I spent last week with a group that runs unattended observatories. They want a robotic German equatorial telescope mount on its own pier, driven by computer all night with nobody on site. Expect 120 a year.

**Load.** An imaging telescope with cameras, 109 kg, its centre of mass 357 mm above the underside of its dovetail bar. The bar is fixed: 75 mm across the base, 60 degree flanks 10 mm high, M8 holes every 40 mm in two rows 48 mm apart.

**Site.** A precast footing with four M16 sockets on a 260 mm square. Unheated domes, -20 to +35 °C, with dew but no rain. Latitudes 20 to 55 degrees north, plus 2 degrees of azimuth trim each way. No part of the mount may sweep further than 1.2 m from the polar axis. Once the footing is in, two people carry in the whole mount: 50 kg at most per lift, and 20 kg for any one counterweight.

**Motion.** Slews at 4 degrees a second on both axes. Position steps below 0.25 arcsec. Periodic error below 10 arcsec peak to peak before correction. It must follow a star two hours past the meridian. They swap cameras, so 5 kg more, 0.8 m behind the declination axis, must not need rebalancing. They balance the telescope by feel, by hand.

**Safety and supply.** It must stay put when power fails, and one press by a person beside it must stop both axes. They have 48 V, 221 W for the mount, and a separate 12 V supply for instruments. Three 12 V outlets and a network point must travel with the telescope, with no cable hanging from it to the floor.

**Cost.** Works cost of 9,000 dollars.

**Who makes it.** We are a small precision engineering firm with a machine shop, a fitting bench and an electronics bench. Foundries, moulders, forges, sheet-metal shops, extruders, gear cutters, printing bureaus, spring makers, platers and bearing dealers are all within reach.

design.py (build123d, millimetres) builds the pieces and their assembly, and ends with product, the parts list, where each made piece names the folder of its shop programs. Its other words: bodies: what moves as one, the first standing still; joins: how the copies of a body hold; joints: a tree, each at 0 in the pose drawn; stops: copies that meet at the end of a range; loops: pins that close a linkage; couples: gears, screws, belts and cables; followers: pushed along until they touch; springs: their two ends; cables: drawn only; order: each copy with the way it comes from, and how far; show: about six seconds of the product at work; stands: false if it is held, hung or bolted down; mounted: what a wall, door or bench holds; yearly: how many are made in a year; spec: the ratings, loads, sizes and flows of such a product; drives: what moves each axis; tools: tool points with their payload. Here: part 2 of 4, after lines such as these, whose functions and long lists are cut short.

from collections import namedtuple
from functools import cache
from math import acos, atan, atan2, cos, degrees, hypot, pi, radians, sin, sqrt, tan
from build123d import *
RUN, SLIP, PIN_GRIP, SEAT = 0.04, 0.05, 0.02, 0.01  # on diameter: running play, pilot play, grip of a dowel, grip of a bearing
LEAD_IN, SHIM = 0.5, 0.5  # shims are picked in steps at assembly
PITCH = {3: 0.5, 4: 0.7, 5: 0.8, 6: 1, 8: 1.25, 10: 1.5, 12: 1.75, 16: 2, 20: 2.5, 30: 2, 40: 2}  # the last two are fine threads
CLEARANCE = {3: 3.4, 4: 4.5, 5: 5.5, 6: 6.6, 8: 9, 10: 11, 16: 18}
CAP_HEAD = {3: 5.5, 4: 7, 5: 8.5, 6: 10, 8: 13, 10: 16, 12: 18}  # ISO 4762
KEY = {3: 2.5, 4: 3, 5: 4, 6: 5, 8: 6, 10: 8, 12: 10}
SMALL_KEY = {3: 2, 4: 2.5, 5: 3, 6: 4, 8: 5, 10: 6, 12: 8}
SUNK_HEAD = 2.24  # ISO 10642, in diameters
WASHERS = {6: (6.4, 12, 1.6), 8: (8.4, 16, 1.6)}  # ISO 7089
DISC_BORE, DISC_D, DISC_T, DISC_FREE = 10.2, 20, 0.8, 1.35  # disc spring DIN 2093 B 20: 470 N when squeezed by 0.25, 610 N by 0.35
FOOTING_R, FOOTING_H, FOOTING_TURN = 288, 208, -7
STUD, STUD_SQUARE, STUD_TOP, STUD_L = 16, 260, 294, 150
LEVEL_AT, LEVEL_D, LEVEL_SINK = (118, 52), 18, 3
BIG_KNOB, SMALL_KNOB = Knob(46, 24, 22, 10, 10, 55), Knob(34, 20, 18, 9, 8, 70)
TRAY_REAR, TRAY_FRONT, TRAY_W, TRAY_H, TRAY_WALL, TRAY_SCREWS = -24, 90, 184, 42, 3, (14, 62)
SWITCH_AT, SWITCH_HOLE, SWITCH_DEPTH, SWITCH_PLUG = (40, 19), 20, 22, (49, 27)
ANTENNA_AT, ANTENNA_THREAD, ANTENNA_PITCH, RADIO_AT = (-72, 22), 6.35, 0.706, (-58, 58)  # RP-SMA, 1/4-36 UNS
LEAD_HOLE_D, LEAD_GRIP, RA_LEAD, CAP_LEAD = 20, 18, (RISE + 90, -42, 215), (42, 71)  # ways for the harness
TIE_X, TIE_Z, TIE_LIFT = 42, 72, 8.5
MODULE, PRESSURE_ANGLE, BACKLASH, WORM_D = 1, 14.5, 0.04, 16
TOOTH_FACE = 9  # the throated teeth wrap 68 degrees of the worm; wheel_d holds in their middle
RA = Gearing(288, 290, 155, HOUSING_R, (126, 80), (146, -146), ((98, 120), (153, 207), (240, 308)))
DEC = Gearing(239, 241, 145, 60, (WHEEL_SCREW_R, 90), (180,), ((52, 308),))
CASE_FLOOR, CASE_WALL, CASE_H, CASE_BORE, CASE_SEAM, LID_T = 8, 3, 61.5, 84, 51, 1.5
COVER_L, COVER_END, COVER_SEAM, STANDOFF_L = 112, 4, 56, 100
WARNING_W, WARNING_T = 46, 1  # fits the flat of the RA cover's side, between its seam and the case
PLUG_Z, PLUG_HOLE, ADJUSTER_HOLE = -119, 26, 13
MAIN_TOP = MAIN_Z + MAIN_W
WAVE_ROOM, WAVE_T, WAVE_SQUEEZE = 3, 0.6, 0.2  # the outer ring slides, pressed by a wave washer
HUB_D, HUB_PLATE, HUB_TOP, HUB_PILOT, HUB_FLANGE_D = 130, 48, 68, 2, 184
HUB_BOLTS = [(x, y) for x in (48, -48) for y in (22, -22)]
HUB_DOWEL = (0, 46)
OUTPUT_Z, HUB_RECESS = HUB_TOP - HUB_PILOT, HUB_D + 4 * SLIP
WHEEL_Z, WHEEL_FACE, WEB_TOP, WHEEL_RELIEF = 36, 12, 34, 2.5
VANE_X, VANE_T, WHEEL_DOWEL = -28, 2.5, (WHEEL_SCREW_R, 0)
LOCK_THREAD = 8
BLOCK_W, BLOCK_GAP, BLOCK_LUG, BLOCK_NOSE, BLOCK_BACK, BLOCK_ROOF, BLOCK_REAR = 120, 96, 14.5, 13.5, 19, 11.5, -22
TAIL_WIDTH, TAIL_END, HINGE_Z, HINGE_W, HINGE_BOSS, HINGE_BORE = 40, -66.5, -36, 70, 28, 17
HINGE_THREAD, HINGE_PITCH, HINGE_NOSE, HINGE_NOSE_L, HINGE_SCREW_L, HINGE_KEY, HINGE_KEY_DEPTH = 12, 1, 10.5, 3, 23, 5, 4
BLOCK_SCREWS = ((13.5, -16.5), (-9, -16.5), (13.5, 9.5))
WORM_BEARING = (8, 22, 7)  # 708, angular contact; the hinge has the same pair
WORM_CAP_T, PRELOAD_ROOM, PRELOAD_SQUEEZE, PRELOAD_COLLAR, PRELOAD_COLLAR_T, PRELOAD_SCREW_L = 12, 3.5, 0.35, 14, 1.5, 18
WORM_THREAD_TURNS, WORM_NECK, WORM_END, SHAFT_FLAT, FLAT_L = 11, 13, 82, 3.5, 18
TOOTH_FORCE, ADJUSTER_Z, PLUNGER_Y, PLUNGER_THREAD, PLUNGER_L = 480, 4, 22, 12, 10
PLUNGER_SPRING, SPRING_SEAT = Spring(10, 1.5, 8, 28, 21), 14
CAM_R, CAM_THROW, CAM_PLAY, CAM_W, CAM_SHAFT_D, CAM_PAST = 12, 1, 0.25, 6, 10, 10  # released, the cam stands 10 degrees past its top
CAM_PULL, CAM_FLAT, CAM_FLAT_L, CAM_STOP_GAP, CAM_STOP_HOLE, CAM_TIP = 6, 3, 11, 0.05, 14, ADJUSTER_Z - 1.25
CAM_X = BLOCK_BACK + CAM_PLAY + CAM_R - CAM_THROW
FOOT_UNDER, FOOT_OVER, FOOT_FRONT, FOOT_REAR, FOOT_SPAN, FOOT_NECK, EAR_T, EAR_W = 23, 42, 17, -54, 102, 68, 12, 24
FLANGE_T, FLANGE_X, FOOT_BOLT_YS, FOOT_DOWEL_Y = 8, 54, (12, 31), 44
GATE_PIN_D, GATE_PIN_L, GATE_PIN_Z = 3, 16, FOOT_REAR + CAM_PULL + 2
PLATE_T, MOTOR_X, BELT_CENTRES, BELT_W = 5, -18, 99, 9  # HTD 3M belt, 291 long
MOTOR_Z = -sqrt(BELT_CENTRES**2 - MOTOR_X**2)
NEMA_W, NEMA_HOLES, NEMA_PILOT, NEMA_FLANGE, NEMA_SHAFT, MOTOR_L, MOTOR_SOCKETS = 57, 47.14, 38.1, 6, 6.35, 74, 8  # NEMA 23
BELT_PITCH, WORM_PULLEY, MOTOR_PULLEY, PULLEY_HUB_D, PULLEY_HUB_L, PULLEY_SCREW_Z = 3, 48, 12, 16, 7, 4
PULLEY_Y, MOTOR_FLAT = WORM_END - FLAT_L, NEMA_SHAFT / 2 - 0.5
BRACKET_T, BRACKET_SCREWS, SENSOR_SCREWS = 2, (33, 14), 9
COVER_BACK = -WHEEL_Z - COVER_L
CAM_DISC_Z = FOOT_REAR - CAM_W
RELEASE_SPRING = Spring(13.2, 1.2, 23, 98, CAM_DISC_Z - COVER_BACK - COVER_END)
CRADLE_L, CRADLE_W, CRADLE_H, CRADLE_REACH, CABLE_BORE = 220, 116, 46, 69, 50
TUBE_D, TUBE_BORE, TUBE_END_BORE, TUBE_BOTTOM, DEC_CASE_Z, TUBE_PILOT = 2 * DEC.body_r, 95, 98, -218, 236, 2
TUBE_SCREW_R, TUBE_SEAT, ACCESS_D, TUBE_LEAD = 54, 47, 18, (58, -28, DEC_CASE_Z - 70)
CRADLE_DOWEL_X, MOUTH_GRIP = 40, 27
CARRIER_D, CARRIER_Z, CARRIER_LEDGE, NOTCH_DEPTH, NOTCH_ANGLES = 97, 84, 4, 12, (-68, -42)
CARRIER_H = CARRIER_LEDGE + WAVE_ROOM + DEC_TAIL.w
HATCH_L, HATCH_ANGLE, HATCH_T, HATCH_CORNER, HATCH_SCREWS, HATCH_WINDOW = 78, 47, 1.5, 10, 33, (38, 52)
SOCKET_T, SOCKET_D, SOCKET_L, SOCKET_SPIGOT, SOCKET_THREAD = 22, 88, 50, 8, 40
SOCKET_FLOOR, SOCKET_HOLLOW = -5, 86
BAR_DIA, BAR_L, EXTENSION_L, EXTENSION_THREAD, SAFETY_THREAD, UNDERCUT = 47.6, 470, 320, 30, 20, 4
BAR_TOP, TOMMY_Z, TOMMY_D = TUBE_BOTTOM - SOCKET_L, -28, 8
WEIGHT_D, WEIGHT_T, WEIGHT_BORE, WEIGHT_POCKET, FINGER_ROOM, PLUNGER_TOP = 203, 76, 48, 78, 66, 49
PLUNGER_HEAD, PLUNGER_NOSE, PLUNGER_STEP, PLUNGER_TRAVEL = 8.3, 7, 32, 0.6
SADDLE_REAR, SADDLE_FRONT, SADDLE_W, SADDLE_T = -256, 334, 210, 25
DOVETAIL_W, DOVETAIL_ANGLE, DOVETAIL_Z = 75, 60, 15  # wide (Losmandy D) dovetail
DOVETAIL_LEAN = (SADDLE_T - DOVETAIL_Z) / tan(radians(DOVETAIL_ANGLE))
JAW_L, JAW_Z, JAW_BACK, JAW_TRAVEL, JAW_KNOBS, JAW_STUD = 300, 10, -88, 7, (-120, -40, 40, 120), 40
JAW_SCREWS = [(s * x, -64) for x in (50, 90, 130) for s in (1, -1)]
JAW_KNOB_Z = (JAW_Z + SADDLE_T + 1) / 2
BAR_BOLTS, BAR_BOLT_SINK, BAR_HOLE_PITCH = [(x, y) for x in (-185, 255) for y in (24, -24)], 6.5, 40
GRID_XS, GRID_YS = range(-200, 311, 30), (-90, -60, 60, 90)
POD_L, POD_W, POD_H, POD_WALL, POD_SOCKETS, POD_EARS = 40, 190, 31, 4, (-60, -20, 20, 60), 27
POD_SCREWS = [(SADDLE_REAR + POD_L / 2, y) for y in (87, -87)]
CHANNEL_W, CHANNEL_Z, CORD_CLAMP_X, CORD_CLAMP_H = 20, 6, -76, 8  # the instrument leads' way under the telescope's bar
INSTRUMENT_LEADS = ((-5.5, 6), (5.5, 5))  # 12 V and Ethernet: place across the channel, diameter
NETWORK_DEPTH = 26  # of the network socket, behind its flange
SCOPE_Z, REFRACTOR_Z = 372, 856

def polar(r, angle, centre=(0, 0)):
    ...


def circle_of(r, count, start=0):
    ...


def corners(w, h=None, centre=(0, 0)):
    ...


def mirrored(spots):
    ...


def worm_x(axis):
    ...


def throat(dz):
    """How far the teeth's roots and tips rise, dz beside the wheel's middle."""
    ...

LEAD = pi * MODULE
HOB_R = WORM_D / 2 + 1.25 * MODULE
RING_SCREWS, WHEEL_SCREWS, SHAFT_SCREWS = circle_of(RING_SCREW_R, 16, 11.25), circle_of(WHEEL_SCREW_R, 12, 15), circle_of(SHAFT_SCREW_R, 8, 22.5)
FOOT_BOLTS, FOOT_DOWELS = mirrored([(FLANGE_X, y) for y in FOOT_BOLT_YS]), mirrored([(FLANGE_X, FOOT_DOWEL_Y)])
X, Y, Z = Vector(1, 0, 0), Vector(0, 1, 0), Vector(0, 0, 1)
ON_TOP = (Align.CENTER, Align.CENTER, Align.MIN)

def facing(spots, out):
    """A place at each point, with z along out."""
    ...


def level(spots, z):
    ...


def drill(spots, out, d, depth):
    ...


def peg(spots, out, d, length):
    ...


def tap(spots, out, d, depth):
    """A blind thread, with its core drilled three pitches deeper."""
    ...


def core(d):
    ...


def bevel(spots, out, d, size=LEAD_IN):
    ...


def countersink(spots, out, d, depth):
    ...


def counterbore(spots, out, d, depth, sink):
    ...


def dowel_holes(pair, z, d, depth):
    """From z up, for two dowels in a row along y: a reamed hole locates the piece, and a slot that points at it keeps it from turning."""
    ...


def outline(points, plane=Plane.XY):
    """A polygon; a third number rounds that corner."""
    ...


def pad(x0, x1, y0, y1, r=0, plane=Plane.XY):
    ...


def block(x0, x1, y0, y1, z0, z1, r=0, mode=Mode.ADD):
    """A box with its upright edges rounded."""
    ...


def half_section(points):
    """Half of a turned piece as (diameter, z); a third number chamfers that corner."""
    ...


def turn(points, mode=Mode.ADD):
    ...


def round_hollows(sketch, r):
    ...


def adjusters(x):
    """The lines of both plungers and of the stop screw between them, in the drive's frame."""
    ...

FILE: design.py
def wheel_blank(axis, d=None):
    """The vane covers half a turn, so that the home sensor tells on which side of home the axis stands."""
    rim, low, high, web = axis.wheel_d - 16, WHEEL_Z - WHEEL_FACE / 2, WHEEL_Z + WHEEL_FACE / 2, WEB_TOP
    d, vane, half = d or axis.wheel_d + 2 * throat(TOOTH_FACE / 2), worm_x(axis) + VANE_X, TOOTH_FACE / 2
    crown = [(rim + 4, low), (rim + 4, WHEEL_Z - half), (d, WHEEL_Z - half), (d, WHEEL_Z + half), (rim + 4, WHEEL_Z + half), (rim + 4, high)]
    with BuildPart() as blank:
        turn([(HUB_D, MAIN_TOP, WHEEL_RELIEF), (HUB_FLANGE_D, MAIN_TOP), (HUB_FLANGE_D, low), *crown, (rim, high), (rim, web), (HUB_D, web)])
        if d > axis.wheel_d:
            with Locations((0, 0, WHEEL_Z)):
                Torus(axis.wheel_d / 2 + HOB_R, HOB_R, mode=Mode.SUBTRACT)
        revolve(pad(vane - VANE_T / 2, vane + VANE_T / 2, web, high, 0, Plane.XZ), Axis((0, 0, 0), -Z), 180)
        drill(level(WHEEL_SCREWS, web), Z, CLEARANCE[5], web)
        drill([(*WHEEL_DOWEL, web)], Z, 5, web)
        if axis is RA:
            drill([(*polar(*axis.lock), web)], Z, LOCK_THREAD + 0.2, web)
    return blank.part


def flank_angle(axis, r, dz, side):
    """The angle from a tooth's middle to the flank that the worm's thread generates, at radius r and dz beside the worm's axis."""
    def left_by_thread(phi):
        toward, along = worm_x(axis) - r * cos(phi), r * sin(phi)
        half = LEAD / 4 - BACKLASH / 2 + (hypot(toward, dz) - WORM_D / 2) * tan(radians(PRESSURE_ANGLE))
        return phi - (along - LEAD * atan2(dz, toward) / (2 * pi) - side * half) / (MODULE * axis.teeth / 2)

    return side * degrees(min(side * left_by_thread(radians(k / 20)) for k in range(-200, 201)))


def worm_wheel(axis):
    """Throated: a hob of the worm's own form is sunk into the rim, so the teeth wrap round the worm and bear on lines across the face."""
    inside = axis.wheel_d - 8

    def teeth(dz):
        root, tip = worm_x(axis) - HOB_R + throat(dz), axis.wheel_d / 2 + throat(dz)
        flanks = [(r, flank_angle(axis, r, dz, side)) for side in (-1, 1) for r in (root, (root + tip) / 2, tip)[::-side]]
        points = [(*polar(r, 360 * k / axis.teeth + angle), WHEEL_Z + dz) for k in range(axis.teeth) for r, angle in flanks]
        return Wire([edge for k in range(0, len(points), 3) for edge in (Edge.make_three_point_arc(*points[k:k + 3]), Edge.make_line(points[k + 2], points[(k + 3) % len(points)]))])

    sections = [teeth(TOOTH_FACE * k / 4) for k in range(-2, 3)]
    body = wheel_blank(axis, inside).faces()
    band = max(body.filter_by(GeomType.CYLINDER), key=lambda f: f.bounding_box().size.X)
    sides = [Face(rim, [Wire(edge)]) for rim, edge in zip(sections[::4], band.edges().filter_by(GeomType.CIRCLE).sort_by(Axis.Z))]
    return Solid(Shell([*Shell.make_loft(sections).faces(), *sides, *(f for f in body if f != band)]))


def make_ra_wheel():
    return worm_wheel(RA)


def make_dec_wheel():
    return worm_wheel(DEC)


# ---------------------------------------------------------------- worm drive
def worm_blank():
    bore, _, width = WORM_BEARING
    thread, seat, journal, tip = WORM_THREAD_TURNS * LEAD / 2, BLOCK_W / 2 - width, bore + SEAT / 2, WORM_D + 2 * MODULE
    middle = [(tip, thread), (WORM_NECK, thread), (WORM_NECK, seat - 6, LEAD_IN), (11, seat - 6), (11, seat), (journal, seat)]
    with BuildPart() as blank:
        turn([(0, -BLOCK_W / 2), (journal, -BLOCK_W / 2, LEAD_IN), *[(p[0], -p[1], *p[2:]) for p in middle[::-1]], *middle,
              (journal, BLOCK_W / 2), (bore - RUN / 2, BLOCK_W / 2 + 1), (bore - RUN / 2, WORM_END, LEAD_IN), (0, WORM_END)])
        block(SHAFT_FLAT, bore, -bore, bore, WORM_END - FLAT_L, WORM_END, mode=Mode.SUBTRACT)  # flat for the pulley's set screw
    return blank.part


def make_worm():
    """Single start, right hand."""
    root, over, slope = WORM_D / 2 - 1.25 * MODULE, WORM_D / 2 + MODULE + 0.2, tan(radians(PRESSURE_ANGLE))
    half = [LEAD / 4 + (r - WORM_D / 2) * slope for r in (root, over)]
    groove = outline([(root, -half[0]), (over, -half[1]), (over, half[1]), (root, half[0])], Plane.XZ)
    with BuildPart() as one_turn:
        sweep(groove, Edge.make_helix(LEAD, LEAD, WORM_D / 2), is_frenet=True)
    with BuildPart() as worm:
        add(worm_blank())
        for k in range(-1, WORM_THREAD_TURNS + 1):
            add(Pos(0, 0, (k - WORM_THREAD_TURNS / 2) * LEAD) * one_turn.part, mode=Mode.SUBTRACT, clean=False)
    return worm.part


def make_worm_block():
    """Swings on two preloaded bearings in its boss: springs press the worm into mesh, and the cam on its tail lifts it out."""
    half, gap, hinge, tail, low = BLOCK_W / 2, BLOCK_GAP / 2, HINGE_W / 2, TAIL_WIDTH / 2, HINGE_Z - HINGE_BOSS / 2
    side = [(half, BLOCK_LUG), (half, BLOCK_REAR), (hinge, BLOCK_REAR, 4.5), (hinge, low), (tail, low, 4.5), (tail, TAIL_END, 4)]
    outer = WORM_BEARING[1]
    with BuildPart() as yoke:
        extrude(outline(side + [(-p[0], *p[1:]) for p in side[::-1]], Plane.YZ.offset(BLOCK_BACK)), BLOCK_BACK - BLOCK_ROOF, dir=-X)
        block(-BLOCK_LUG, BLOCK_ROOF, -hinge, hinge, low, low + HINGE_BOSS)
        for s in (1, -1):
            block(-BLOCK_NOSE, BLOCK_ROOF, s * gap, s * half, BLOCK_REAR, BLOCK_LUG)
            for mouth, d, depth in (((0, s * half, 0), outer + SEAT, half - gap), ((0, s * hinge, HINGE_Z), outer - SEAT, hinge)):
                drill([mouth], Y * s, d, depth)
                bevel([mouth], Y * s, d)
            drill([(x, s * half, z) for x, z in BLOCK_SCREWS[1:2]], Y * s, 4, half - gap)
            tap([(x, s * half, z) for x, z in BLOCK_SCREWS[::2]], Y * s, 4, 9)
        drill(adjusters(BLOCK_BACK)[::2], X, PLUNGER_SPRING.d + 0.8, BLOCK_BACK - SPRING_SEAT)
        drill([(BLOCK_BACK, 0, ADJUSTER_Z)], X, 5, BLOCK_BACK - BLOCK_ROOF)
    return yoke.part


def make_hinge_spacer():
    """Bonded into the block's reamed boss, between the hinge bearings' outer rings; it takes their preload and the worm's thrust."""
    d, half = WORM_BEARING[1] - SLIP, HINGE_W / 2 - WORM_BEARING[2]
    with BuildPart() as spacer:
        turn([(HINGE_BORE, -half), (d, -half, LEAD_IN), (d, half, LEAD_IN), (HINGE_BORE, half)])
    return spacer.part


def make_hinge_screw():
    """Its nose bears on a hinge bearing's inner ring, at z = 0; the pair is drawn up to 300 N and locked by nuts."""
    journal, top = WORM_BEARING[0] + SEAT / 2, HINGE_SCREW_L
    with BuildPart() as screw:
        turn([(0, -WORM_BEARING[2]), (journal, -WORM_BEARING[2], LEAD_IN), (journal, 0), (HINGE_NOSE, 0), (HINGE_NOSE, HINGE_NOSE_L), (HINGE_THREAD, HINGE_NOSE_L + 0.75), (HINGE_THREAD, top, 0.6), (0, top)])
        hex_socket(top, HINGE_KEY, HINGE_KEY_DEPTH)
        drill([(0, 0, top)], Z, HINGE_KEY + 0.1, HINGE_KEY_DEPTH + 1.5)  # the broach's pilot and chip room
    return screw.part


def make_worm_foot():
    """Dowelled and bolted to the gear case, it reaches through the window; it carries hinge, plungers and release cam."""
    half, neck, back, low, high = FOOT_SPAN / 2, FOOT_NECK / 2, -WHEEL_Z, HINGE_Z - EAR_W / 2, HINGE_Z + EAR_W / 2
    side, wall = [(neck, FOOT_FRONT, 4), (neck, high, 10.5), (half, high), (half, FOOT_REAR)], CAM_X - GATE_PIN_D / 2
    with BuildPart() as foot:
        extrude(outline(side + [(-p[0], *p[1:]) for p in side[::-1]], Plane.YZ.offset(FOOT_UNDER)), FOOT_OVER - FOOT_UNDER, dir=X)
        block(FOOT_OVER, FLANGE_X + 8, -half, half, back - FLANGE_T, back)
        for s in (1, -1):
            block(-EAR_W / 2, FOOT_UNDER, s * (half - EAR_T), s * half, low, high)
        drill([(0, half, HINGE_Z)], Y, HINGE_THREAD, FOOT_SPAN)
        # the gate: the cam's pin locks in the deep slot; pulled out of it, the pin swings half a turn along the step
        block(wall, FOOT_OVER + 4, -14, 14, FOOT_REAR, GATE_PIN_Z - CAM_PULL + GATE_PIN_D / 2 + 0.3, 2, Mode.SUBTRACT)
        block(wall, wall + GATE_PIN_D + 0.2, -14, 0, FOOT_REAR, GATE_PIN_Z + GATE_PIN_D / 2 + 0.3, 1.55, Mode.SUBTRACT)
        drill([(CAM_X, 0, FOOT_REAR)], -Z, CAM_SHAFT_D, FOOT_FRONT - FOOT_REAR)
        drill([(FOOT_OVER, 0, ADJUSTER_Z)], X, CAM_STOP_HOLE, FOOT_OVER)
        drill(adjusters(FOOT_OVER)[::2], X, PLUNGER_THREAD, FOOT_OVER)
        drill(adjusters(FOOT_UNDER)[::2], -X, PLUNGER_THREAD + 1, 8)
        drill(level(FOOT_BOLTS, back), Z, CLEARANCE[6], FLANGE_T)
        dowel_holes(FOOT_DOWELS, back - FLANGE_T, 6, FLANGE_T)
        tap(level(mirrored([BRACKET_SCREWS]), FOOT_FRONT), Z, 3, 7)
    return foot.part


def make_release_cam():
    """Pulled and given half a turn, it lifts the worm clear for balancing. Home, its tip stands behind the stop screw and keeps the worm from jumping out;
    if worm and wheel meet tooth on tooth, it waits, and springs in when the worm drops into mesh."""
    d, neck, end = CAM_SHAFT_D - RUN, COVER_BACK + COVER_END + CAM_PULL, COVER_BACK - 12
    with BuildPart() as shaft:
        turn([(0, end), (8, end, LEAD_IN), (8, neck), (d, neck), (d, CAM_TIP, LEAD_IN), (0, CAM_TIP)])
        peg([(*polar(CAM_THROW, CAM_PAST), CAM_DISC_Z)], Z, 2 * CAM_R, CAM_W)
        drill([(0, d / 2, GATE_PIN_Z)], Y, GATE_PIN_D - PIN_GRIP, d)
        block(CAM_FLAT, 8, -8, 8, end, end + CAM_FLAT_L, mode=Mode.SUBTRACT)
    return shaft.part


def make_release_knob():
    with BuildPart() as knob:
        block(-7, 7, -14, 30, -14, 0, 6)
        with BuildSketch() as skirt:
            Circle(15)
            add(pad(-7, 7, 0, 30, 6))
            round_hollows(skirt, 6.5)
        extrude(amount=-4)
        drill([(0, 0, 0)], Z, 8, 14)
        drill([(7, 0, -8)], X, 4, 7)
    return knob.part


def make_motor_plate():
    """Slots for the motor's screws set the belt's tension; the worm's second bearing is pressed against it."""
    half, travel = NEMA_W / 2 + 1.5, 3
    side = [(BLOCK_BACK, BLOCK_LUG, 3), (-BLOCK_LUG, BLOCK_LUG, 3), (-BLOCK_LUG, BLOCK_REAR, 10), (MOTOR_X - half, MOTOR_Z + half + 2, 6), (MOTOR_X - half, MOTOR_Z - half - 2, 6),
            (MOTOR_X + half, MOTOR_Z - half - 2, 6), (BLOCK_BACK, BLOCK_REAR, 6)]
    with BuildPart() as plate:
        with BuildSketch():
            add(outline(side))
            Circle(PULLEY_HUB_D / 2 + 1, mode=Mode.SUBTRACT)
            with Locations((MOTOR_X, MOTOR_Z)):
                SlotCenterToCenter(travel, NEMA_PILOT + 0.2, rotation=90, mode=Mode.SUBTRACT)
            with Locations(*corners(NEMA_HOLES, centre=(MOTOR_X, MOTOR_Z))):
                SlotCenterToCenter(travel, CLEARANCE[5], rotation=90, mode=Mode.SUBTRACT)
        extrude(amount=-PLATE_T)
        countersink(level(BLOCK_SCREWS, -PLATE_T), -Z, 4, PLATE_T)
    return plate.part


def make_bearing_cap():
    """Carries the preload screw. Its recess houses the disc spring, and clears the first bearing's outer ring, which slides in the block."""
    with BuildPart() as cap:
        block(-BLOCK_LUG, BLOCK_BACK, BLOCK_REAR, BLOCK_LUG, 0, WORM_CAP_T, 3)
        drill([(0, 0, 0)], -Z, WORM_BEARING[1] + 0.5, PRELOAD_ROOM)
        drill([(0, 0, 0)], -Z, HINGE_THREAD, WORM_CAP_T)
        countersink(level(BLOCK_SCREWS, WORM_CAP_T), Z, 4, WORM_CAP_T)
    return cap.part


def make_preload_screw():
    """Its pilot centres the disc spring, and its collar presses it, at z = 0. It is run in until the spring is flat, backed off a fifth of a turn and locked by its nut."""
    pilot, neck, collar, top = DISC_BORE - 0.2, HINGE_THREAD - 1.6, PRELOAD_COLLAR_T, PRELOAD_SCREW_L
    with BuildPart() as screw:
        turn([(0, -0.6), (pilot, -0.6, 0.2), (pilot, 0), (PRELOAD_COLLAR, 0), (PRELOAD_COLLAR, collar), (neck, collar), (neck, collar + 2), (HINGE_THREAD, collar + 2), (HINGE_THREAD, top, 0.6), (0, top)])
        hex_socket(top, HINGE_KEY, HINGE_KEY_DEPTH)
        drill([(0, 0, top)], Z, HINGE_KEY + 0.1, HINGE_KEY_DEPTH + 1.5)  # the broach's pilot and chip room
    return screw.part


def make_sensor_bracket():
    x, y = BRACKET_SCREWS
    with BuildPart() as bracket:
        extrude(outline([(x + 6, -y - 6, 4), (x + 6, y + 6, 4), (VANE_X - 8, 14, 4), (VANE_X - 8, -14, 4)]), BRACKET_T, dir=Z)
        drill(level(mirrored([BRACKET_SCREWS, (VANE_X, SENSOR_SCREWS)]), BRACKET_T), Z, CLEARANCE[3], BRACKET_T)
    return bracket.part

def coil(spring):
    with BuildPart() as tube:
        turn([(spring.d - 2 * spring.wire, 0), (spring.d, 0), (spring.d, spring.fitted), (spring.d - 2 * spring.wire, spring.fitted)])
    return tube.part


def make_plunger_spring():
    return coil(PLUNGER_SPRING)


def make_release_spring():
    return coil(RELEASE_SPRING)


# ---------------------------------------------------------------- Dec unit
def make_cradle():
    """Seats the Dec tube on the RA hub."""
    with BuildPart() as cradle:
        block(-CRADLE_L / 2, CRADLE_L / 2, -CRADLE_W / 2, CRADLE_W / 2, 0, CRADLE_H, 3)
        drill([(CRADLE_L / 2, 0, CRADLE_REACH)], X, TUBE_D, CRADLE_L)
        drill([(0, 0, 0)], -Z, HUB_RECESS, HUB_PILOT)
        drill([(0, 0, 0)], -Z, CABLE_BORE, CRADLE_H)
        drill(level(HUB_BOLTS, 0), -Z, CLEARANCE[10], CRADLE_H)
        drill([(*HUB_DOWEL, 0)], -Z, 8, 12)
        drill([(CRADLE_DOWEL_X, 0, 0)], -Z, 8 - PIN_GRIP, CRADLE_H)
        for s in (1, -1):
            block(s * 68, s * 106, -50, 50, 4, CRADLE_H, 9, Mode.SUBTRACT)
    return cradle.part


def tube_bolts(x):
    return [(x, y, z) for z, y in HUB_BOLTS]


def make_dec_tube():
    top, land, relief, reach, seat, r = DEC_CASE_Z + TUBE_PILOT, 24, 113, 154, CARRIER_Z + CARRIER_H, TUBE_D / 2
    wide, long = HATCH_WINDOW
    lower = [(TUBE_BORE, TUBE_BOTTOM + reach), (relief, TUBE_BOTTOM + reach), (relief, TUBE_BOTTOM + land), (TUBE_END_BORE, TUBE_BOTTOM + land), (TUBE_END_BORE, TUBE_BOTTOM, LEAD_IN)]
    upper = [(TUBE_END_BORE, top, LEAD_IN), (TUBE_END_BORE, top - land), (relief, top - land), (relief, seat), (CARRIER_D, seat, LEAD_IN), (CARRIER_D, CARRIER_Z), (TUBE_BORE, CARRIER_Z)]
    with BuildPart() as tube:
        turn([*lower, (TUBE_D, TUBE_BOTTOM, LEAD_IN), (TUBE_D, top, LEAD_IN), *upper])
        tap(level(circle_of(TUBE_SCREW_R, 8, 22.5), top), Z, 5, 12)
        tap(level(circle_of(TUBE_SCREW_R, 8, 22.5), TUBE_BOTTOM), -Z, 5, 12)
        drill([(TUBE_SCREW_R, 0, top)], Z, 5 - PIN_GRIP, 8)
        drill([(-r, 0, 0)], -X, CABLE_BORE, r)
        drill(tube_bolts(-r), -X, CLEARANCE[10], r)
        drill(tube_bolts(r), X, ACCESS_D, r + TUBE_SEAT)  # the driver's way to the bolts, and their seats
        drill([TUBE_LEAD], X, LEAD_HOLE_D, LEAD_GRIP)
        drill([(-r, 0, CRADLE_DOWEL_X)], -X, 8, r)
        extrude(pad(-wide / 2, wide / 2, -long / 2, long / 2, 9, Plane.YZ), r, dir=X, mode=Mode.SUBTRACT)
        drill([(r, 0, s * HATCH_SCREWS) for s in (1, -1)], X, 4, r)
    return tube.part


def make_tube_hatch():
    """Faces the RA shaft's mouth across the empty tube: a lead that is pushed through either shaft arrives behind it."""
    r = TUBE_D / 2
    with BuildPart() as hatch:
        revolve(pad(r, r + HATCH_T, -HATCH_L / 2, HATCH_L / 2, 0, Plane.XZ.rotated((0, 0, -HATCH_ANGLE / 2))), Axis.Z, HATCH_ANGLE)
        fillet(hatch.edges().filter_by(lambda edge: edge.length < 2 * HATCH_T), HATCH_CORNER)
        drill([(r + HATCH_T, 0, s * HATCH_SCREWS) for s in (1, -1)], X, CLEARANCE[4], 2 * HATCH_T)
    return hatch.part


def make_socket_cap():
    """Closes the Dec tube and holds the counterweight shaft."""
    spigot = TUBE_END_BORE - SLIP
    with BuildPart() as cap:
        turn([(SOCKET_THREAD, -SOCKET_L), (SOCKET_D, -SOCKET_L, 2), (SOCKET_D, -SOCKET_T), (TUBE_D, -SOCKET_T, 1), (TUBE_D, 0, LEAD_IN), (spigot, 0), (spigot, SOCKET_SPIGOT, 0.8),
              (SOCKET_HOLLOW, SOCKET_SPIGOT, LEAD_IN), (SOCKET_HOLLOW, SOCKET_FLOOR), (SOCKET_THREAD, SOCKET_FLOOR)])
        counterbore(level(circle_of(TUBE_SCREW_R, 8, 22.5), -SOCKET_T), -Z, 5, SOCKET_T, 7)
    return cap.part


def stud_outline(d):
    """A stud on z = 0 whose thread is as long as it is thick, behind an undercut."""
    return [(0, UNDERCUT + d), (d, UNDERCUT + d, 1.5), (d, UNDERCUT), (d - 3.4, UNDERCUT), (d - 3.4, 0)]


def socket_depth(d):
    return UNDERCUT + d + 6


def weight_bar(length, stud, socket):
    """A length of the counterweight shaft, hanging from z = 0, with a hole for a tommy bar."""
    with BuildPart() as bar:
        turn([*stud_outline(stud), (BAR_DIA, 0, LEAD_IN), (BAR_DIA, -length, LEAD_IN), (0, -length)])
        drill([(0, 0, -length)], -Z, socket, socket_depth(socket))
        drill([(0, 0, -length)], -Z, socket - PITCH[socket], socket_depth(socket) + 8)
        drill([(BAR_DIA / 2, 0, TOMMY_Z)], X, TOMMY_D, BAR_DIA)
    return bar.part


def make_weight_shaft():
    return weight_bar(BAR_L, SOCKET_THREAD, EXTENSION_THREAD)


def make_shaft_extension():
    return weight_bar(EXTENSION_L, EXTENSION_THREAD, SAFETY_THREAD)


def make_safety_knob():
    with BuildPart() as knob:
        turn([*stud_outline(SAFETY_THREAD), (64, 0, 2), (64, -14, 3), (0, -14)])
    return knob.part


def make_counterweight():
    """The 18 kg kind; a sunk knob drives a brass plunger against the shaft."""
    mid = -WEIGHT_T / 2
    with BuildPart() as weight:
        turn([(WEIGHT_BORE, 0, 1), (WEIGHT_D, 0, 3), (WEIGHT_D, -WEIGHT_T, 3), (WEIGHT_BORE, -WEIGHT_T, 1)])
        drill([(WEIGHT_D / 2, 0, mid)], X, FINGER_ROOM, WEIGHT_D / 2 - WEIGHT_POCKET)
        drill([(WEIGHT_POCKET, 0, mid)], X, BIG_KNOB.thread, WEIGHT_POCKET - PLUNGER_TOP + 3)
        drill([(WEIGHT_POCKET, 0, mid)], X, core(BIG_KNOB.thread), WEIGHT_POCKET - PLUNGER_STEP + PLUNGER_TRAVEL)
        drill([(WEIGHT_POCKET, 0, mid)], X, PLUNGER_NOSE, WEIGHT_POCKET)
    return weight.part


def make_weight_plunger():
    """Its head is shut in between the stud and a step in the weight."""
    step, length, nose = PLUNGER_STEP - BAR_DIA / 2, PLUNGER_TOP - BAR_DIA / 2, PLUNGER_NOSE - 0.2
    with BuildPart() as plunger:
        turn([(0, 0), (nose, 0, 1), (nose, step), (PLUNGER_HEAD, step), (PLUNGER_HEAD, length, LEAD_IN), (0, length)])
    return plunger.part


def saddle_pockets():
    """Those under the two wings."""
    edge = SADDLE_W / 2 - 5
    return [(-208, -72, 44, edge), (-66, 66, 70, edge), (72, 196, 44, edge), (202, 328, 44, edge), (-208, -163, -edge, -50), (163, 328, -edge, -50)]


def bolt_slots(spots, length, width, z, depth, rotation=0):
    with BuildSketch(Plane.XY.offset(z)) as slots:
        with Locations(*spots):
            SlotCenterToCenter(length, width, rotation=rotation)
    extrude(slots.sketch, depth, dir=Z, mode=Mode.SUBTRACT)


def make_saddle():
    """x to the pole. The dovetail's fixed flank is on +y, the jaw on -y. Four bolts in slots draw the bar down and keep it from sliding out."""
    half, flank, drop = SADDLE_W / 2, DOVETAIL_W / 2, (SADDLE_REAR + POD_L / 2, 0)
    grid = [(x, y) for x in GRID_XS for y in GRID_YS if any(x0 + 5 < x < x1 - 5 and y0 < y < y1 for x0, x1, y0, y1 in saddle_pockets())]
    with BuildPart() as saddle:
        block(SADDLE_REAR, SADDLE_FRONT, -half, half, 0, SADDLE_T, 5)
        channel = [(flank, DOVETAIL_Z), (flank - DOVETAIL_LEAN, SADDLE_T), (-flank - JAW_TRAVEL, SADDLE_T), (-flank - JAW_TRAVEL, DOVETAIL_Z)]
        extrude(outline(channel, Plane.YZ.offset(SADDLE_REAR)), SADDLE_FRONT - SADDLE_REAR, dir=X, mode=Mode.SUBTRACT)
        block(-JAW_L / 2 - 7, JAW_L / 2 + 7, JAW_BACK - JAW_TRAVEL, 2 - flank, JAW_Z, SADDLE_T, 6.5, Mode.SUBTRACT)
        block(drop[0] - CHANNEL_W / 2, 0, -CHANNEL_W / 2, CHANNEL_W / 2, CHANNEL_Z, SADDLE_T, 9, Mode.SUBTRACT)
        drill([(CORD_CLAMP_X, 0, CHANNEL_Z)], Z, 3, CHANNEL_Z)
        drill([(0, 0, 0)], -Z, HUB_RECESS, HUB_PILOT)
        drill([(0, 0, 0)], -Z, CABLE_BORE, SADDLE_T)
        drill([(*drop, 0)], -Z, 18, SADDLE_T)
        drill([(*HUB_DOWEL, 0)], -Z, 8, 12)
        countersink(level(HUB_BOLTS, DOVETAIL_Z), Z, 10, DOVETAIL_Z)
        drill(level(HUB_BOLTS, SADDLE_T), Z, 24, SADDLE_T - DOVETAIL_Z)
        for pocket in saddle_pockets() + [(SADDLE_REAR + POD_WALL, SADDLE_REAR + POD_L - 3, *ys) for ys in ((-78, -50), (44, 78))]:
            block(*pocket, 0, SADDLE_T - 6, 9, Mode.SUBTRACT)
        for pocket in ((-150, -72, -31, -14), (-150, -72, 14, 38), (72, 220, -31, 38), (290, 328, -31, 38)):  # the leads' channel runs between the rear pair
            block(*pocket, 0, DOVETAIL_Z - 4, 7, Mode.SUBTRACT)
        bolt_slots(BAR_BOLTS, BAR_HOLE_PITCH, CLEARANCE[8], 0, DOVETAIL_Z)
        bolt_slots(BAR_BOLTS, BAR_HOLE_PITCH, WASHERS[8][1] + 1, 0, BAR_BOLT_SINK)
        drill(level(grid, SADDLE_T), Z, 6, 6)  # for tube rings and accessories
        drill(level(JAW_SCREWS, JAW_Z), Z, 6, JAW_Z)
        drill([(x, -half, JAW_KNOB_Z) for x in JAW_KNOBS], -Y, SMALL_KNOB.thread, half + JAW_BACK)
        tap(level(POD_SCREWS, 0), -Z, 5, 12)
    return saddle.part


def make_dovetail_jaw():
    """Four knobs, whose studs take a key, push it on to the bar; then its six screws, which lie beside the bar, are tightened."""
    flank = -DOVETAIL_W / 2
    with BuildPart() as jaw:
        extrude(outline([(JAW_BACK, JAW_Z), (flank, JAW_Z), (flank, DOVETAIL_Z), (flank + DOVETAIL_LEAN * 0.9, SADDLE_T - 1), (flank + DOVETAIL_LEAN * 0.9, SADDLE_T), (JAW_BACK, SADDLE_T)], Plane.YZ), JAW_L / 2, both=True)
        bolt_slots([(x, y + (JAW_TRAVEL - 1) / 2) for x, y in JAW_SCREWS], JAW_TRAVEL + 1, CLEARANCE[6], JAW_Z, SADDLE_T - JAW_Z, 90)
    return jaw.part


def make_instrument_pod():
    """Under the saddle's rear end: three XT60 sockets for 12 V and one for Ethernet."""
    rear, mid = SADDLE_REAR, -POD_H / 2 + 1
    with BuildPart() as pod:
        block(rear, rear + POD_L, -POD_W / 2, POD_W / 2, -POD_H, 0, 5)
        block(rear + POD_WALL, rear + POD_L - 2.5, -80, 80, 2.5 - POD_H, 0, 4.5, Mode.SUBTRACT)
        counterbore(level(POD_SCREWS, -POD_H), -Z, 5, POD_H, 16)
        for y in POD_SOCKETS:
            extrude(pad(y - 9.5, y + 9.5, mid - 8, mid + 8, 2.5, Plane.YZ.offset(rear)), POD_WALL, dir=X, mode=Mode.SUBTRACT)
            drill([(rear, y + s * POD_EARS / 2, mid) for s in (1, -1)], -X, 3, POD_WALL)
    return pod.part


# ---------------------------------------------------------------- standard parts
def hex_socket(top, across, depth):
    with BuildSketch(Plane.XY.offset(top)) as socket:
        RegularPolygon(across / 2, 6, major_radius=False)
    extrude(socket.sketch, depth, dir=-Z, mode=Mode.SUBTRACT)


@cache
def make_screw(standard, d, length):
    tip = [(0, -length), (d, -length, min(0.12 * d, 0.6))]
    sunk, button = (SUNK_HEAD - 1) * d / 2, 0.55 * d
    head, top, across, depth = {
        "ISO4762": ([(d, 0), (CAP_HEAD[d], 0), (CAP_HEAD[d], d, 0.1 * d), (0, d)], d, KEY[d], 0.55 * d),
        "ISO7380": ([(d, 0), (1.9 * d, 0), (1.9 * d, 0.15 * button), (1.6 * d, 0.6 * button), (d, button), (0, button)], button, SMALL_KEY[d], 0.35 * d),
        "ISO10642": ([(d, -sunk), (SUNK_HEAD * d, 0), (0, 0)], 0, SMALL_KEY[d], 0.44 * d),
        "ISO4026": ([(d, 0), (0, 0)], 0, d / 2, 0.39 * min(length, d))}[standard]
    with BuildPart() as screw:
        turn(tip + head)
        hex_socket(top, across, depth)
    return screw.part


@cache
def make_dowel(d, length):
    with BuildPart() as dowel:
        turn([(0, 0), (d, 0, d / 10), (d, length, d / 10), (0, length)])
    return dowel.part


@cache
def make_ring(bore, d, width):
    """A washer, shim or bush, or a needle thrust bearing with its two races."""
    with BuildPart() as ring:
        turn([(bore, 0), (d, 0), (d, width), (bore, width)])
    return ring.part


@cache
def make_inner_ring(bore, split, width):
    with BuildPart() as ring:
        turn([(bore, 0, 0.4), (split, 0), (split, width), (bore, width, 0.4)])
    return ring.part


@cache
def make_outer_ring(split, d, width):
    with BuildPart() as ring:
        turn([(split + RUN, 0), (d, 0, 0.4), (d, width, 0.4), (split + RUN, width)])
    return ring.part


def raceway(d, w):
    """A tail bearing's row of balls in its deep groove, as one ridge."""
    return [(d, w / 2 - 2), (d + 3, w / 2 - 0.5), (d + 3, w / 2 + 0.5), (d, w / 2 + 2)]


def make_tail_inner_ring(tail):
    with BuildPart() as ring:
        turn([(tail.bore, 0, 0.4), (tail.split, 0), *raceway(tail.split, tail.w), (tail.split, tail.w), (tail.bore, tail.w, 0.4)])
    return ring.part


def make_tail_outer_ring(tail):
    bore = tail.split + RUN
    with BuildPart() as ring:
        turn([(bore, 0), *raceway(bore, tail.w), (bore, tail.w), (tail.d, tail.w, 0.4), (tail.d, 0, 0.4)])
    return ring.part


def make_stud(d, length):
    with BuildPart() as stud:
        turn([(0, 0), (d, 0), (d, -length, 0.6), (0, -length)])
    return stud.part


def hexagon(across, height):
    with BuildSketch() as flats:
        RegularPolygon(across / 2, 6, major_radius=False)
    with BuildPart() as body:
        extrude(flats.sketch, height)
        turn([(0, 0), (1.16 * across, 0, 0.08 * across), (1.16 * across, height, 0.08 * across), (0, height)], Mode.INTERSECT)
    return body.part


def make_nut(d, across, height, collar=0):
    """collar: the height of a lock nut's nylon ring."""
    body = hexagon(across, height)
    with BuildPart() as nut:
        add(body)
        if collar:
            turn([(0, height), (0.94 * across, height), (0.8 * across, height + collar), (0, height + collar)])
        drill([(0, 0, 0)], -Z, d, height + collar)
    return nut.part


def make_cover_standoff():
    """Hexagon spacer with a stud at z = 0 and a thread in its far end."""
    body = hexagon(8, STANDOFF_L)
    with BuildPart() as standoff:
        add(body)
        turn([(0, 0), (5, 0), (5, -CASE_FLOOR, 0.6), (0, -CASE_FLOOR)])
        drill([(0, 0, STANDOFF_L)], Z, 5, 12)
    return standoff.part


def make_wave_washer(tail):
    """Four waves; it is drawn a little into the ring that it presses."""
    waves, rise = 4, (WAVE_ROOM + WAVE_SQUEEZE - WAVE_T) / 2

    def section(angle):
        z = rise * (1 - cos(radians(waves * angle)))
        return pad(tail.shoulder / 2 + 1, tail.d / 2 - 0.5, z, z + WAVE_T, 0, Plane.XZ.rotated((0, 0, angle)))

    with BuildPart() as washer:
        for start in (0, 180):
            loft([section(start + 180 * k / 16) for k in range(17)], ruled=True)
    return washer.part


def make_disc_spring():
    """Its rim lies on z = 0. It is drawn at its free height, a few tenths into what it presses."""
    with BuildPart() as disc:
        turn([(DISC_D, 0), (DISC_D, DISC_T), (DISC_BORE, DISC_FREE), (DISC_BORE, DISC_FREE - DISC_T)])
    return disc.part


def make_cord_clamp():
    """Its screw draws it down on two leads, which it squeezes by 0.4 against the channel's floor."""
    with BuildPart() as clamp:
        block(-7, 7, 0.2 - CHANNEL_W / 2, CHANNEL_W / 2 - 0.2, 0, CORD_CLAMP_H, 2)
        for y, d in INSTRUMENT_LEADS:
            drill([(7, y, d / 2 - 0.4)], X, d, 14)
        countersink([(0, 0, CORD_CLAMP_H)], Z, 3, CORD_CLAMP_H)
    return clamp.part


def make_cable_tie():
    """Drawn tight round three leads, on its adhesive pad."""
    with BuildPart() as tie:
        block(-10, 10, -10, 10, 0, 2.5, 2)
        peg([(-2, 0, TIE_LIFT)], X, 13.4, 4)
        drill([(2, 0, TIE_LIFT)], X, 11.4, 4)
    return tie.part


def make_footing():
    with BuildPart() as footing:
        with BuildSketch():
            RegularPolygon(FOOTING_R, 8, rotation=FOOTING_TURN)
        extrude(amount=FOOTING_H)
        fillet(footing.edges().filter_by(lambda e: e.center().Z > 1), 5)
        drill(level(corners(STUD_SQUARE), FOOTING_H), Z, STUD, FOOTING_H - STUD_TOP + STUD_L + 4)
    return footing.part


def push_in_plug(hole):
    with BuildPart() as plug:
        turn([(0, 1.5), (hole + 6, 1.5, 1), (hole + 6, 0), (hole + 0.4, 0), (hole + 0.4, -CASE_WALL), (hole + 1.6, -CASE_WALL), (hole - 1, -5), (hole - 3, -5), (hole - 3, 0), (0, 0)])
    return plug.part


def make_cover_plug():
    return push_in_plug(PLUG_HOLE)


def make_adjuster_plug():
    return push_in_plug(ADJUSTER_HOLE)


def make_tube_plug():
    """Two ribs grip the hole, under the tube's surface."""
    rib, waist = ACCESS_D + 0.8, ACCESS_D - 1
    with BuildPart() as plug:
        turn([(0, 0), (rib, 0, 0.6), (rib, -2), (waist, -2), (waist, -4), (rib, -4), (rib, -6, 0.6), (0, -6)])
    return plug.part


def make_grommet(bore, hole, grip, lip):
    with BuildPart() as grommet:
        turn([(bore, 3), (hole + lip, 3, 1.5), (hole + lip, 0), (hole + 0.4, 0), (hole + 0.4, -grip), (hole + 1.6, -grip), (hole, -grip - 2), (bore, -grip - 2)])
    return grommet.part


def make_warning_plate():
    """Engraved with the rule for bolting RA."""
    half = WARNING_W / 2
    with BuildPart() as plate:
        block(-half, half, -half, half, 0, WARNING_T, 3)
    return plate.part


def make_bubble_level():
    with BuildPart() as vial:
        turn([(0, 0), (LEVEL_D - 0.1, 0), (LEVEL_D - 0.1, 8, 1), (0, 8)])
    return vial.part


def make_work_lamp():
    with BuildPart() as lamp:
        turn([(0, 0), (5.8, 0), (5.8, 1), (5, 1), (5, 6.1), (3.6, 7.9), (0, 8.6)])
        block(-1.5, 1.5, -0.25, 0.25, -4, 0)
    return lamp.part


def make_power_switch():
    """Round rocker; it snaps into its hole, with its bezel on z = 0."""
    with BuildPart() as switch:
        turn([(0, 2), (SWITCH_HOLE + 3, 2, 0.8), (SWITCH_HOLE + 3, 0), (SWITCH_HOLE, 0), (SWITCH_HOLE, -TRAY_WALL), (SWITCH_HOLE + 1, -TRAY_WALL), (SWITCH_HOLE - 1, -10), (SWITCH_HOLE - 1, -15),
              (0, -15)])
        turn([(SWITCH_HOLE - 4, -1), (SWITCH_HOLE - 2, -1), (SWITCH_HOLE - 2, -15), (SWITCH_HOLE - 4, -15)], Mode.SUBTRACT)  # room for the catch to spring
        extrude(outline([(-7.5, 2), (7.5, 2), (7.5, 6), (0, 3.5), (-7.5, 3)], Plane.YZ), 5, both=True)
        for x in (3.5, -3.5):
            block(x - 0.4, x + 0.4, -2.4, 2.4, -SWITCH_DEPTH, -15)
    return switch.part


def make_antenna_socket():
    """Bulkhead socket on a pigtail; its collar lies on the wall's inside, at z = 0."""
    collar = hexagon(8, 2)
    with BuildPart() as socket:
        add(Pos(0, 0, -2) * collar)
        turn([(0, 11), (ANTENNA_THREAD, 11, 0.4), (ANTENNA_THREAD, 0), (3, 0), (3, -8), (0, -8)])
    return socket.part


def make_antenna():
    with BuildPart() as stub:
        turn([(ANTENNA_THREAD, 0), (9, 0), (9, 10), (8, 10), (7, 28, 1.5), (0, 28), (0, 5), (ANTENNA_THREAD, 5)])
    return stub.part


def make_hand_paddle():
    """Hangs by the keyhole in its tab: joystick, rate switch and stop button."""
    with BuildPart() as paddle:
        extrude(pad(-12, 12, -40, 8, 6, Plane.YZ), 3, dir=X)
        extrude(pad(-30, 30, -140, -30, 10, Plane.YZ.offset(-10)), 22, dir=X)
        for z, d in ((-50, 20), (-80, 16), (-114, 20)):
            with Locations(*facing([(12, 0, z)], X)):
                Cylinder(d / 2, 8, align=ON_TOP)
        drill([(3, 0, 3 - CLEARANCE[6] / 2)], X, CLEARANCE[6], 3)
        drill([(3, 0, -8)], X, 12.5, 3)
        block(0, 3, -CLEARANCE[6] / 2, CLEARANCE[6] / 2, -8, 3 - CLEARANCE[6] / 2, mode=Mode.SUBTRACT)
    return paddle.part


def make_servo_motor():
    """NEMA 23 brushless servo with its encoder; the flange's face is z = 0, and two keyed sockets lie in its far end."""
    half = NEMA_W / 2
    with BuildPart() as motor:
        block(-half, half, -half, half, -NEMA_FLANGE, 0, 4)
        with BuildSketch(Plane.XY.offset(-NEMA_FLANGE)):
            Circle(half - 0.5)
            with PolarLocations(half - 0.5, 24):
                Rectangle(3, 2, mode=Mode.SUBTRACT)
        extrude(amount=-46)
        turn([(0, -52), (54, -52), (54, -MOTOR_L, 2), (0, -MOTOR_L)])
        Cylinder(NEMA_PILOT / 2, 1.6, align=ON_TOP)
        drill([(0, 0, 1.6)], Z, NEMA_SHAFT + RUN, 62)
        for y, wide, high in ((-MOTOR_SOCKETS, 10, 10), (MOTOR_SOCKETS, 13, 7)):
            block(-wide / 2, wide / 2, y - high / 2, y + high / 2, -MOTOR_L, 10 - MOTOR_L, mode=Mode.SUBTRACT)
            block(-1.5, 1.5, y, y + high / 2 + 1.5, -MOTOR_L, 10 - MOTOR_L, mode=Mode.SUBTRACT)
        turn([(0, -10), (26.5, -10), (26.5, -48), (0, -48)], Mode.SUBTRACT)
        drill(level(corners(NEMA_HOLES), 0), Z, 5.1, NEMA_FLANGE)
    return motor.part


def make_servo_rotor():
    end = WORM_END - BLOCK_W / 2
    with BuildPart() as rotor:
        turn([(0, -60), (NEMA_SHAFT, -60), (NEMA_SHAFT, -47.9), (26, -47.9), (26, -10.1), (NEMA_SHAFT, -10.1), (NEMA_SHAFT, end, LEAD_IN), (0, end)])
        block(MOTOR_FLAT, 8, -8, 8, end - FLAT_L, end, mode=Mode.SUBTRACT)
    return rotor.part


def pulley_d(teeth):
    return teeth * BELT_PITCH / pi - 0.76


@cache
def make_pulley(teeth, bore):
    """HTD 3M pulley with a set screw in its hub, which lies toward the motor plate; only the small one has a flange."""
    d, top = pulley_d(teeth), PULLEY_HUB_L + BELT_W + 1
    with BuildPart() as pulley:
        Cylinder(PULLEY_HUB_D / 2, PULLEY_HUB_L, align=ON_TOP)
        with BuildSketch(Plane.XY.offset(PULLEY_HUB_L)):
            Circle(d / 2)
            with PolarLocations(d / 2 - 0.35, teeth):
                Circle(0.9, mode=Mode.SUBTRACT)
        extrude(amount=BELT_W + 1)
        if d < PULLEY_HUB_D:
            peg([(0, 0, top)], Z, PULLEY_HUB_D, 1)
        drill([(0, 0, 0)], -Z, bore, top + 1)
        drill([(PULLEY_HUB_D / 2, 0, PULLEY_SCREW_Z)], X, 4, PULLEY_HUB_D / 2)
    return pulley.part


def make_belt():
    """Drawn without its teeth, from the worm (origin) to the motor."""
    big, small = pulley_d(WORM_PULLEY) / 2, pulley_d(MOTOR_PULLEY) / 2
    heading, spread = degrees(atan2(MOTOR_Z, MOTOR_X)), degrees(acos((big - small) / BELT_CENTRES))
    motor = (MOTOR_X, MOTOR_Z)
    with BuildPart() as belt:
        with BuildSketch():
            for back, mode in ((1.2, Mode.ADD), (0, Mode.SUBTRACT)):
                with BuildLine():
                    CenterArc((0, 0), big + back, heading + spread, 360 - 2 * spread)
                    CenterArc(motor, small + back, heading - spread, 2 * spread)
                    for s in (1, -1):
                        Line(polar(big + back, heading + s * spread), polar(small + back, heading + s * spread, motor))
                make_face(mode=mode)
        extrude(amount=-BELT_W)
    return belt.part


def make_home_sensor():
    """Slotted optical switch; the wheel's vane passes between its prongs."""
    with BuildPart() as sensor:
        block(-7.5, 7.5, -13, 13, -4, 0, 2)
        for s in (1, -1):
            block(s * 3, s * 7, -3.5, 3.5, -FOOT_FRONT, -4)
        drill(level(mirrored([(0, SENSOR_SCREWS)]), 0), Z, 3, 4)
    return sensor.part


def panel_socket(opening, depth):
    with BuildPart() as socket:
        block(-8.5, 8.5, -17, 17, 0, 2.5, 4)
        block(-7.8, 7.8, -9.3, 9.3, -depth, 0, 2.5)
        extrude(opening, 15, dir=-Z, mode=Mode.SUBTRACT)
        drill(level(mirrored([(0, POD_EARS / 2)]), 2.5), Z, CLEARANCE[3], 2.5)
    return socket.part


def make_power_socket():
    return panel_socket(outline([(-4, -7.8), (4, -7.8), (4, 5), (1.5, 7.8), (-1.5, 7.8), (-4, 5)], Plane.XY.offset(2.5)), 16)


def make_network_socket():
    """A single jack; its lead comes in from the side and is punched down."""
    return panel_socket(pad(-4.5, 4.5, -6, 6, 0, Plane.XY.offset(2.5)), NETWORK_DEPTH)


# ---------------------------------------------------------------- payload, from other makers: origin under the saddle, x to the pole
CELL_REAR, CELL_DISC, CELL_RIM, CELL_FRONT, RING_REAR, RING_FRONT, SHROUD_FRONT, BARREL_R = -292, -284, -266, -244, 150, 174, 600, 268
BAR_DECK, RAIL_Z, RAIL_T, CLAMP_XS, TRIM_X, NODE_T = 45, 705, 20, (66, -257), 470, 16
# across the telescope and up from its axis, each in all four quarters; but the guider's plugs stand once each, at (y, z)
CELL_SCREWS = [(285, 145), (262, 118), (300, 95), (275, 82)]
CELL_NUTS = [(115, 309), (70, 308), (160, 284), (108, 280), (145, 259), (300, 43)]
RING_BOLTS = [(135, 303), (168, 278), (128, 278), (160, 253)]
GUIDER_PLUGS = [(12, 342), (0, 362)]


def along_x(points, z, mode=Mode.ADD):
    """A turned body about a line along x at height z, as (diameter, x)."""
    revolve(Plane(origin=(0, 0, z), x_dir=Y, z_dir=X).location * half_section(points), Axis((0, 0, z), X), mode=mode)


def frame_plate(half, x0, x1):
    extrude(outline(half + [(-p[0], *p[1:]) for p in half[::-1]], Plane.YZ.offset(x0)), x1 - x0, dir=X)


def round_scope(r, angles, x):
    return [(x, *polar(r, a, (0, SCOPE_Z))) for a in angles]


def quartered(spots, x):
    return [(x, i * y, SCOPE_Z + j * z) for y, z in spots for i in (1, -1) for j in (1, -1)]


def screw_head(spots, out, d, height):
    peg(spots, out, d, height)
    drill([Vector(p) + out * height for p in spots], out, d / 2, height / 2)


def make_telescope_bar():
    """With two rows of M8 holes, and a junction box and vent slots on its deck."""
    flank = DOVETAIL_W / 2
    with BuildPart() as bar:
        frame_plate([(flank, DOVETAIL_Z), (flank - DOVETAIL_LEAN, SADDLE_T), (flank - DOVETAIL_LEAN, SADDLE_T + 3), (55, SADDLE_T + 3), (55, BAR_DECK)], CELL_REAR, SHROUD_FRONT - 2)
        drill(level(mirrored([(x, BAR_BOLTS[0][1]) for x in range(BAR_BOLTS[0][0] - BAR_HOLE_PITCH, SHROUD_FRONT - 10, BAR_HOLE_PITCH)]), BAR_DECK), Z, 8, BAR_DECK)
        block(52, 126, -45, 50, BAR_DECK, BAR_DECK + 38, 4)
        bolt_slots([(x, y) for x in range(-50, 41, 30) for y in (-44, -36, 0, 36, 44)], 14, 4, BAR_DECK - 3, 3)
    return bar.part


def make_telescope_cell():
    """Pierced back plate with the mirror's raised cover, handles, a sensor box, and the control box with its plugs."""
    side, handle, box = 318, (240, 66, -330), CELL_DISC - 50
    with BuildPart() as cell:
        frame_plate([(120, BAR_DECK, 10), (200, 95, 60), (side, 235, 60), (side, 510, 60), (200, 650, 60), (120, RAIL_Z, 10)], CELL_RIM, CELL_FRONT)
        along_x([(0, CELL_RIM), (2 * BARREL_R, CELL_RIM), (2 * BARREL_R, CELL_DISC, 2), (0, CELL_DISC)], SCOPE_Z)
        drill(quartered([polar(288, a) for a in (33, 40, 47, 54)], CELL_RIM), -X, 14, CELL_FRONT - CELL_RIM)
        screw_head(round_scope(255, [7.5 + 15 * k for k in range(24)], CELL_DISC), -X, 7, 3)
        block(box, CELL_DISC, -60, 110, 122, 250, 4)
        block(CELL_DISC - 26, CELL_DISC, 200, 246, 345, 398, 3)
        screw_head([(CELL_DISC - 26, 222, SCOPE_Z)], -X, 7, 2)
        for z, d, long in ((140, 10, 36), (185, 18, 60), (228, 10, 36)):
            peg([(box, 70, z)], -X, d, long)
        for s in (1, -1):
            screw_head([((CELL_RIM + CELL_FRONT) / 2, s * side, SCOPE_Z + dz) for dz in (-47, 0, 47)], Y * s, 9, 2)
            y, half, top = handle
            with BuildLine(Plane.XZ.offset(s * y)) as bow:
                FilletPolyline((CELL_DISC, SCOPE_Z - half), (top, SCOPE_Z - half), (top, SCOPE_Z + half), (CELL_DISC, SCOPE_Z + half), radius=20)
            with BuildSketch(Plane(origin=(CELL_DISC, -s * y, SCOPE_Z - half), z_dir=X)):
                Circle(6)
            sweep(path=bow.line)
    return cell.part


def make_telescope_screw():
    with BuildPart() as head:
        turn([(0, 0), (14, 0), (14, 12, 1), (0, 12)])
        hex_socket(12, 8, 6)
    return head.part


def make_telescope_nut():
    return hexagon(15, 16)


def make_telescope_fan():
    with BuildPart() as grille:
        turn([(96, 0), (110, 0), (110, 4), (96, 4)])
        turn([(0, 0), (30, 0), (30, 4), (0, 4)])
        turn([(58, 0), (66, 0), (66, 4), (58, 4)])
        with PolarLocations(0, 3):
            Box(6, 100, 4, align=ON_TOP)
    return grille.part


def make_collimation_knob():
    with BuildPart() as knob:
        turn([(0, 0), (24, 0), (24, 14), (56, 14, 2), (56, 28, 4), (0, 28)])
    return knob.part


def make_telescope_barrel():
    with BuildPart() as barrel:
        along_x([(0, CELL_FRONT), (2 * BARREL_R, CELL_FRONT), (2 * BARREL_R, RING_REAR), (0, RING_REAR)], SCOPE_Z)
    return barrel.part


def make_telescope_ring():
    with BuildPart() as ring:
        frame_plate([(120, BAR_DECK, 10), (255, 150, 60), (296, SCOPE_Z, 400), (255, 595, 60), (120, RAIL_Z, 10)], RING_REAR, RING_FRONT)
        for s in (1, -1):
            screw_head([((RING_REAR + RING_FRONT) / 2, s * y, SCOPE_Z + j * dz) for y, dz in ((277, 96), (270, 134)) for j in (1, -1)], Y * s, 10, 5)
    return ring.part


def truss_ends():
    back, front = 305, 318
    return [(Vector(round_scope(back, [a + s * 3], CELL_FRONT + 18.8)[0]), Vector(round_scope(front, [a + s * 42], RING_REAR - 18.8)[0])) for a in range(0, 360, 90) for s in (1, -1)]


TRUSS_L, TRUSS_D, TRUSS_TIP = (truss_ends()[0][1] - truss_ends()[0][0]).length, 30, 34

def make_truss_tube():
    with BuildPart() as tube:
        turn([(0, TRUSS_TIP), (TRUSS_D, TRUSS_TIP), (TRUSS_D, TRUSS_L - TRUSS_TIP), (0, TRUSS_L - TRUSS_TIP)])
    return tube.part


def make_truss_cone():
    with BuildPart() as cone:
        turn([(0, 0), (10, 0), (10, 8), (TRUSS_D, TRUSS_TIP - 4), (TRUSS_D, TRUSS_TIP), (0, TRUSS_TIP)])
    return cone.part


def make_truss_node():
    with BuildPart() as node:
        extrude(outline([(-45, 0), (45, 0), (45, 8), (30, NODE_T), (-30, NODE_T), (-45, 8)], Plane.YZ), 16, both=True)
        screw_head([(16, y, NODE_T / 2) for y in (9, -9)], X, 9, 2)
        screw_head([(0, y, 8) for y in (38, -38)], Z, 12, 12)
    return node.part


def make_truss_lug():
    """The front truss's foot, which the shroud leaves bare."""
    with BuildPart() as lug:
        extrude(outline([(-45, 0), (45, 0), (45, 8), (15, 40), (-15, 40), (-45, 8)], Plane.YZ), 6, dir=X)
        screw_head([(6, 0, z) for z in (12, 28)], X, 9, 2)
    return lug.part


def make_telescope_shroud():
    waist = [(RING_FRONT, 312), (280, 298), (380, 284), (490, 296), (SHROUD_FRONT, 324)]
    with BuildPart() as shroud:
        with BuildSketch(Plane.XY.offset(SCOPE_Z)):
            with BuildLine():
                Spline(*waist)
                Polyline(waist[-1], (SHROUD_FRONT, 0), (RING_FRONT, 0), waist[0])
            make_face()
        revolve(axis=Axis((0, 0, SCOPE_Z), X))
    return shroud.part


def make_dust_cap():
    """A cloth cap with an elastic hem."""
    cloth, skin = 3, [(660, SHROUD_FRONT), (660, 612), (684, 618), (692, 650), (688, 690), (650, 715), (0, 715)]
    lining = [(0, 715 - cloth), (648, 715 - cloth), *[(d - 2 * cloth, x + cloth) for d, x in skin[3::-1]]]
    with BuildPart() as cap:
        along_x([(600, SHROUD_FRONT), *skin, *lining, (600, SHROUD_FRONT + cloth)], SCOPE_Z)
    return cap.part


def make_trim_weight():
    """On a clamp with a thumb screw."""
    with BuildPart() as weight:
        peg([(TRIM_X, 0, -112)], Z, 128, 106)
        block(TRIM_X - 25, TRIM_X + 25, -50, 50, -6, DOVETAIL_Z, 3)
        peg([(TRIM_X, 50, 4)], Y, 13, 30)
        peg([(TRIM_X, 80, 4)], Y, 30, 8)
    return weight.part


def make_thumb_screw():
    with BuildPart() as screw:
        turn([(0, 0), (13, 0), (13, 30), (30, 30), (30, 38, 1), (0, 38)])
    return screw.part


def make_top_rail():
    with BuildPart() as rail:
        block(CELL_REAR, RING_FRONT, -55, 55, RAIL_Z, RAIL_Z + RAIL_T, 4)
    return rail.part


def make_heater_box():
    """With its display and five buttons."""
    mid = RAIL_Z - 26
    with BuildPart() as box:
        block(-105, RING_REAR - 4, -55, 55, RAIL_Z - 49, RAIL_Z, 4)
        block(91, 135, 53, 55, mid - 10, mid + 10, mode=Mode.SUBTRACT)
        peg([(47 - 22 * k, 55, mid) for k in range(5)], Y, 12, 1.5)
    return box.part


def make_tube_clamp():
    with BuildPart() as clamp:
        along_x([(144, -14), (172, -14), (172, 14), (144, 14)], REFRACTOR_Z)
        block(-45, 45, -55, 55, RAIL_Z + RAIL_T, RAIL_Z + RAIL_T + 20, 3)
        block(-20, 20, -36, 36, RAIL_Z + RAIL_T, REFRACTOR_Z - 74)
        frame_plate([(32, REFRACTOR_Z + 98), (36, REFRACTOR_Z + 86, 30), (62, REFRACTOR_Z + 58), (20, REFRACTOR_Z + 76)], -14, 14)
        block(-12, 12, 78, 108, REFRACTOR_Z - 22, REFRACTOR_Z + 22)
        block(-12, 12, 86, 108, REFRACTOR_Z - 1.5, REFRACTOR_Z + 1.5, mode=Mode.SUBTRACT)
        block(-4, 4, 94, 108, REFRACTOR_Z - 22, REFRACTOR_Z + 22, mode=Mode.SUBTRACT)  # the fork for the swing bolt
        peg([(0, 99, REFRACTOR_Z - 22)], Z, 7, 40)
        peg([(-12, 99, REFRACTOR_Z + 13)], X, 6, 24)
    return clamp.part


def make_refractor_tube():
    with BuildPart() as tube:
        along_x([(0, -415), (144, -415), (144, 165), (0, 165)], REFRACTOR_Z)
    return tube.part


def make_dew_shield():
    with BuildPart() as shield:
        along_x([(0, 195), (192, 195), (192, 436), (184, 436), (184, 220), (0, 220)], REFRACTOR_Z)
    return shield.part


def make_lens_cell():
    with BuildPart() as cell:
        along_x([(0, 165), (186, 165, 6), (196, 195), (0, 195)], REFRACTOR_Z)
        screw_head([(186, 94, REFRACTOR_Z + 14)], Y, 11, 8)
    return cell.part
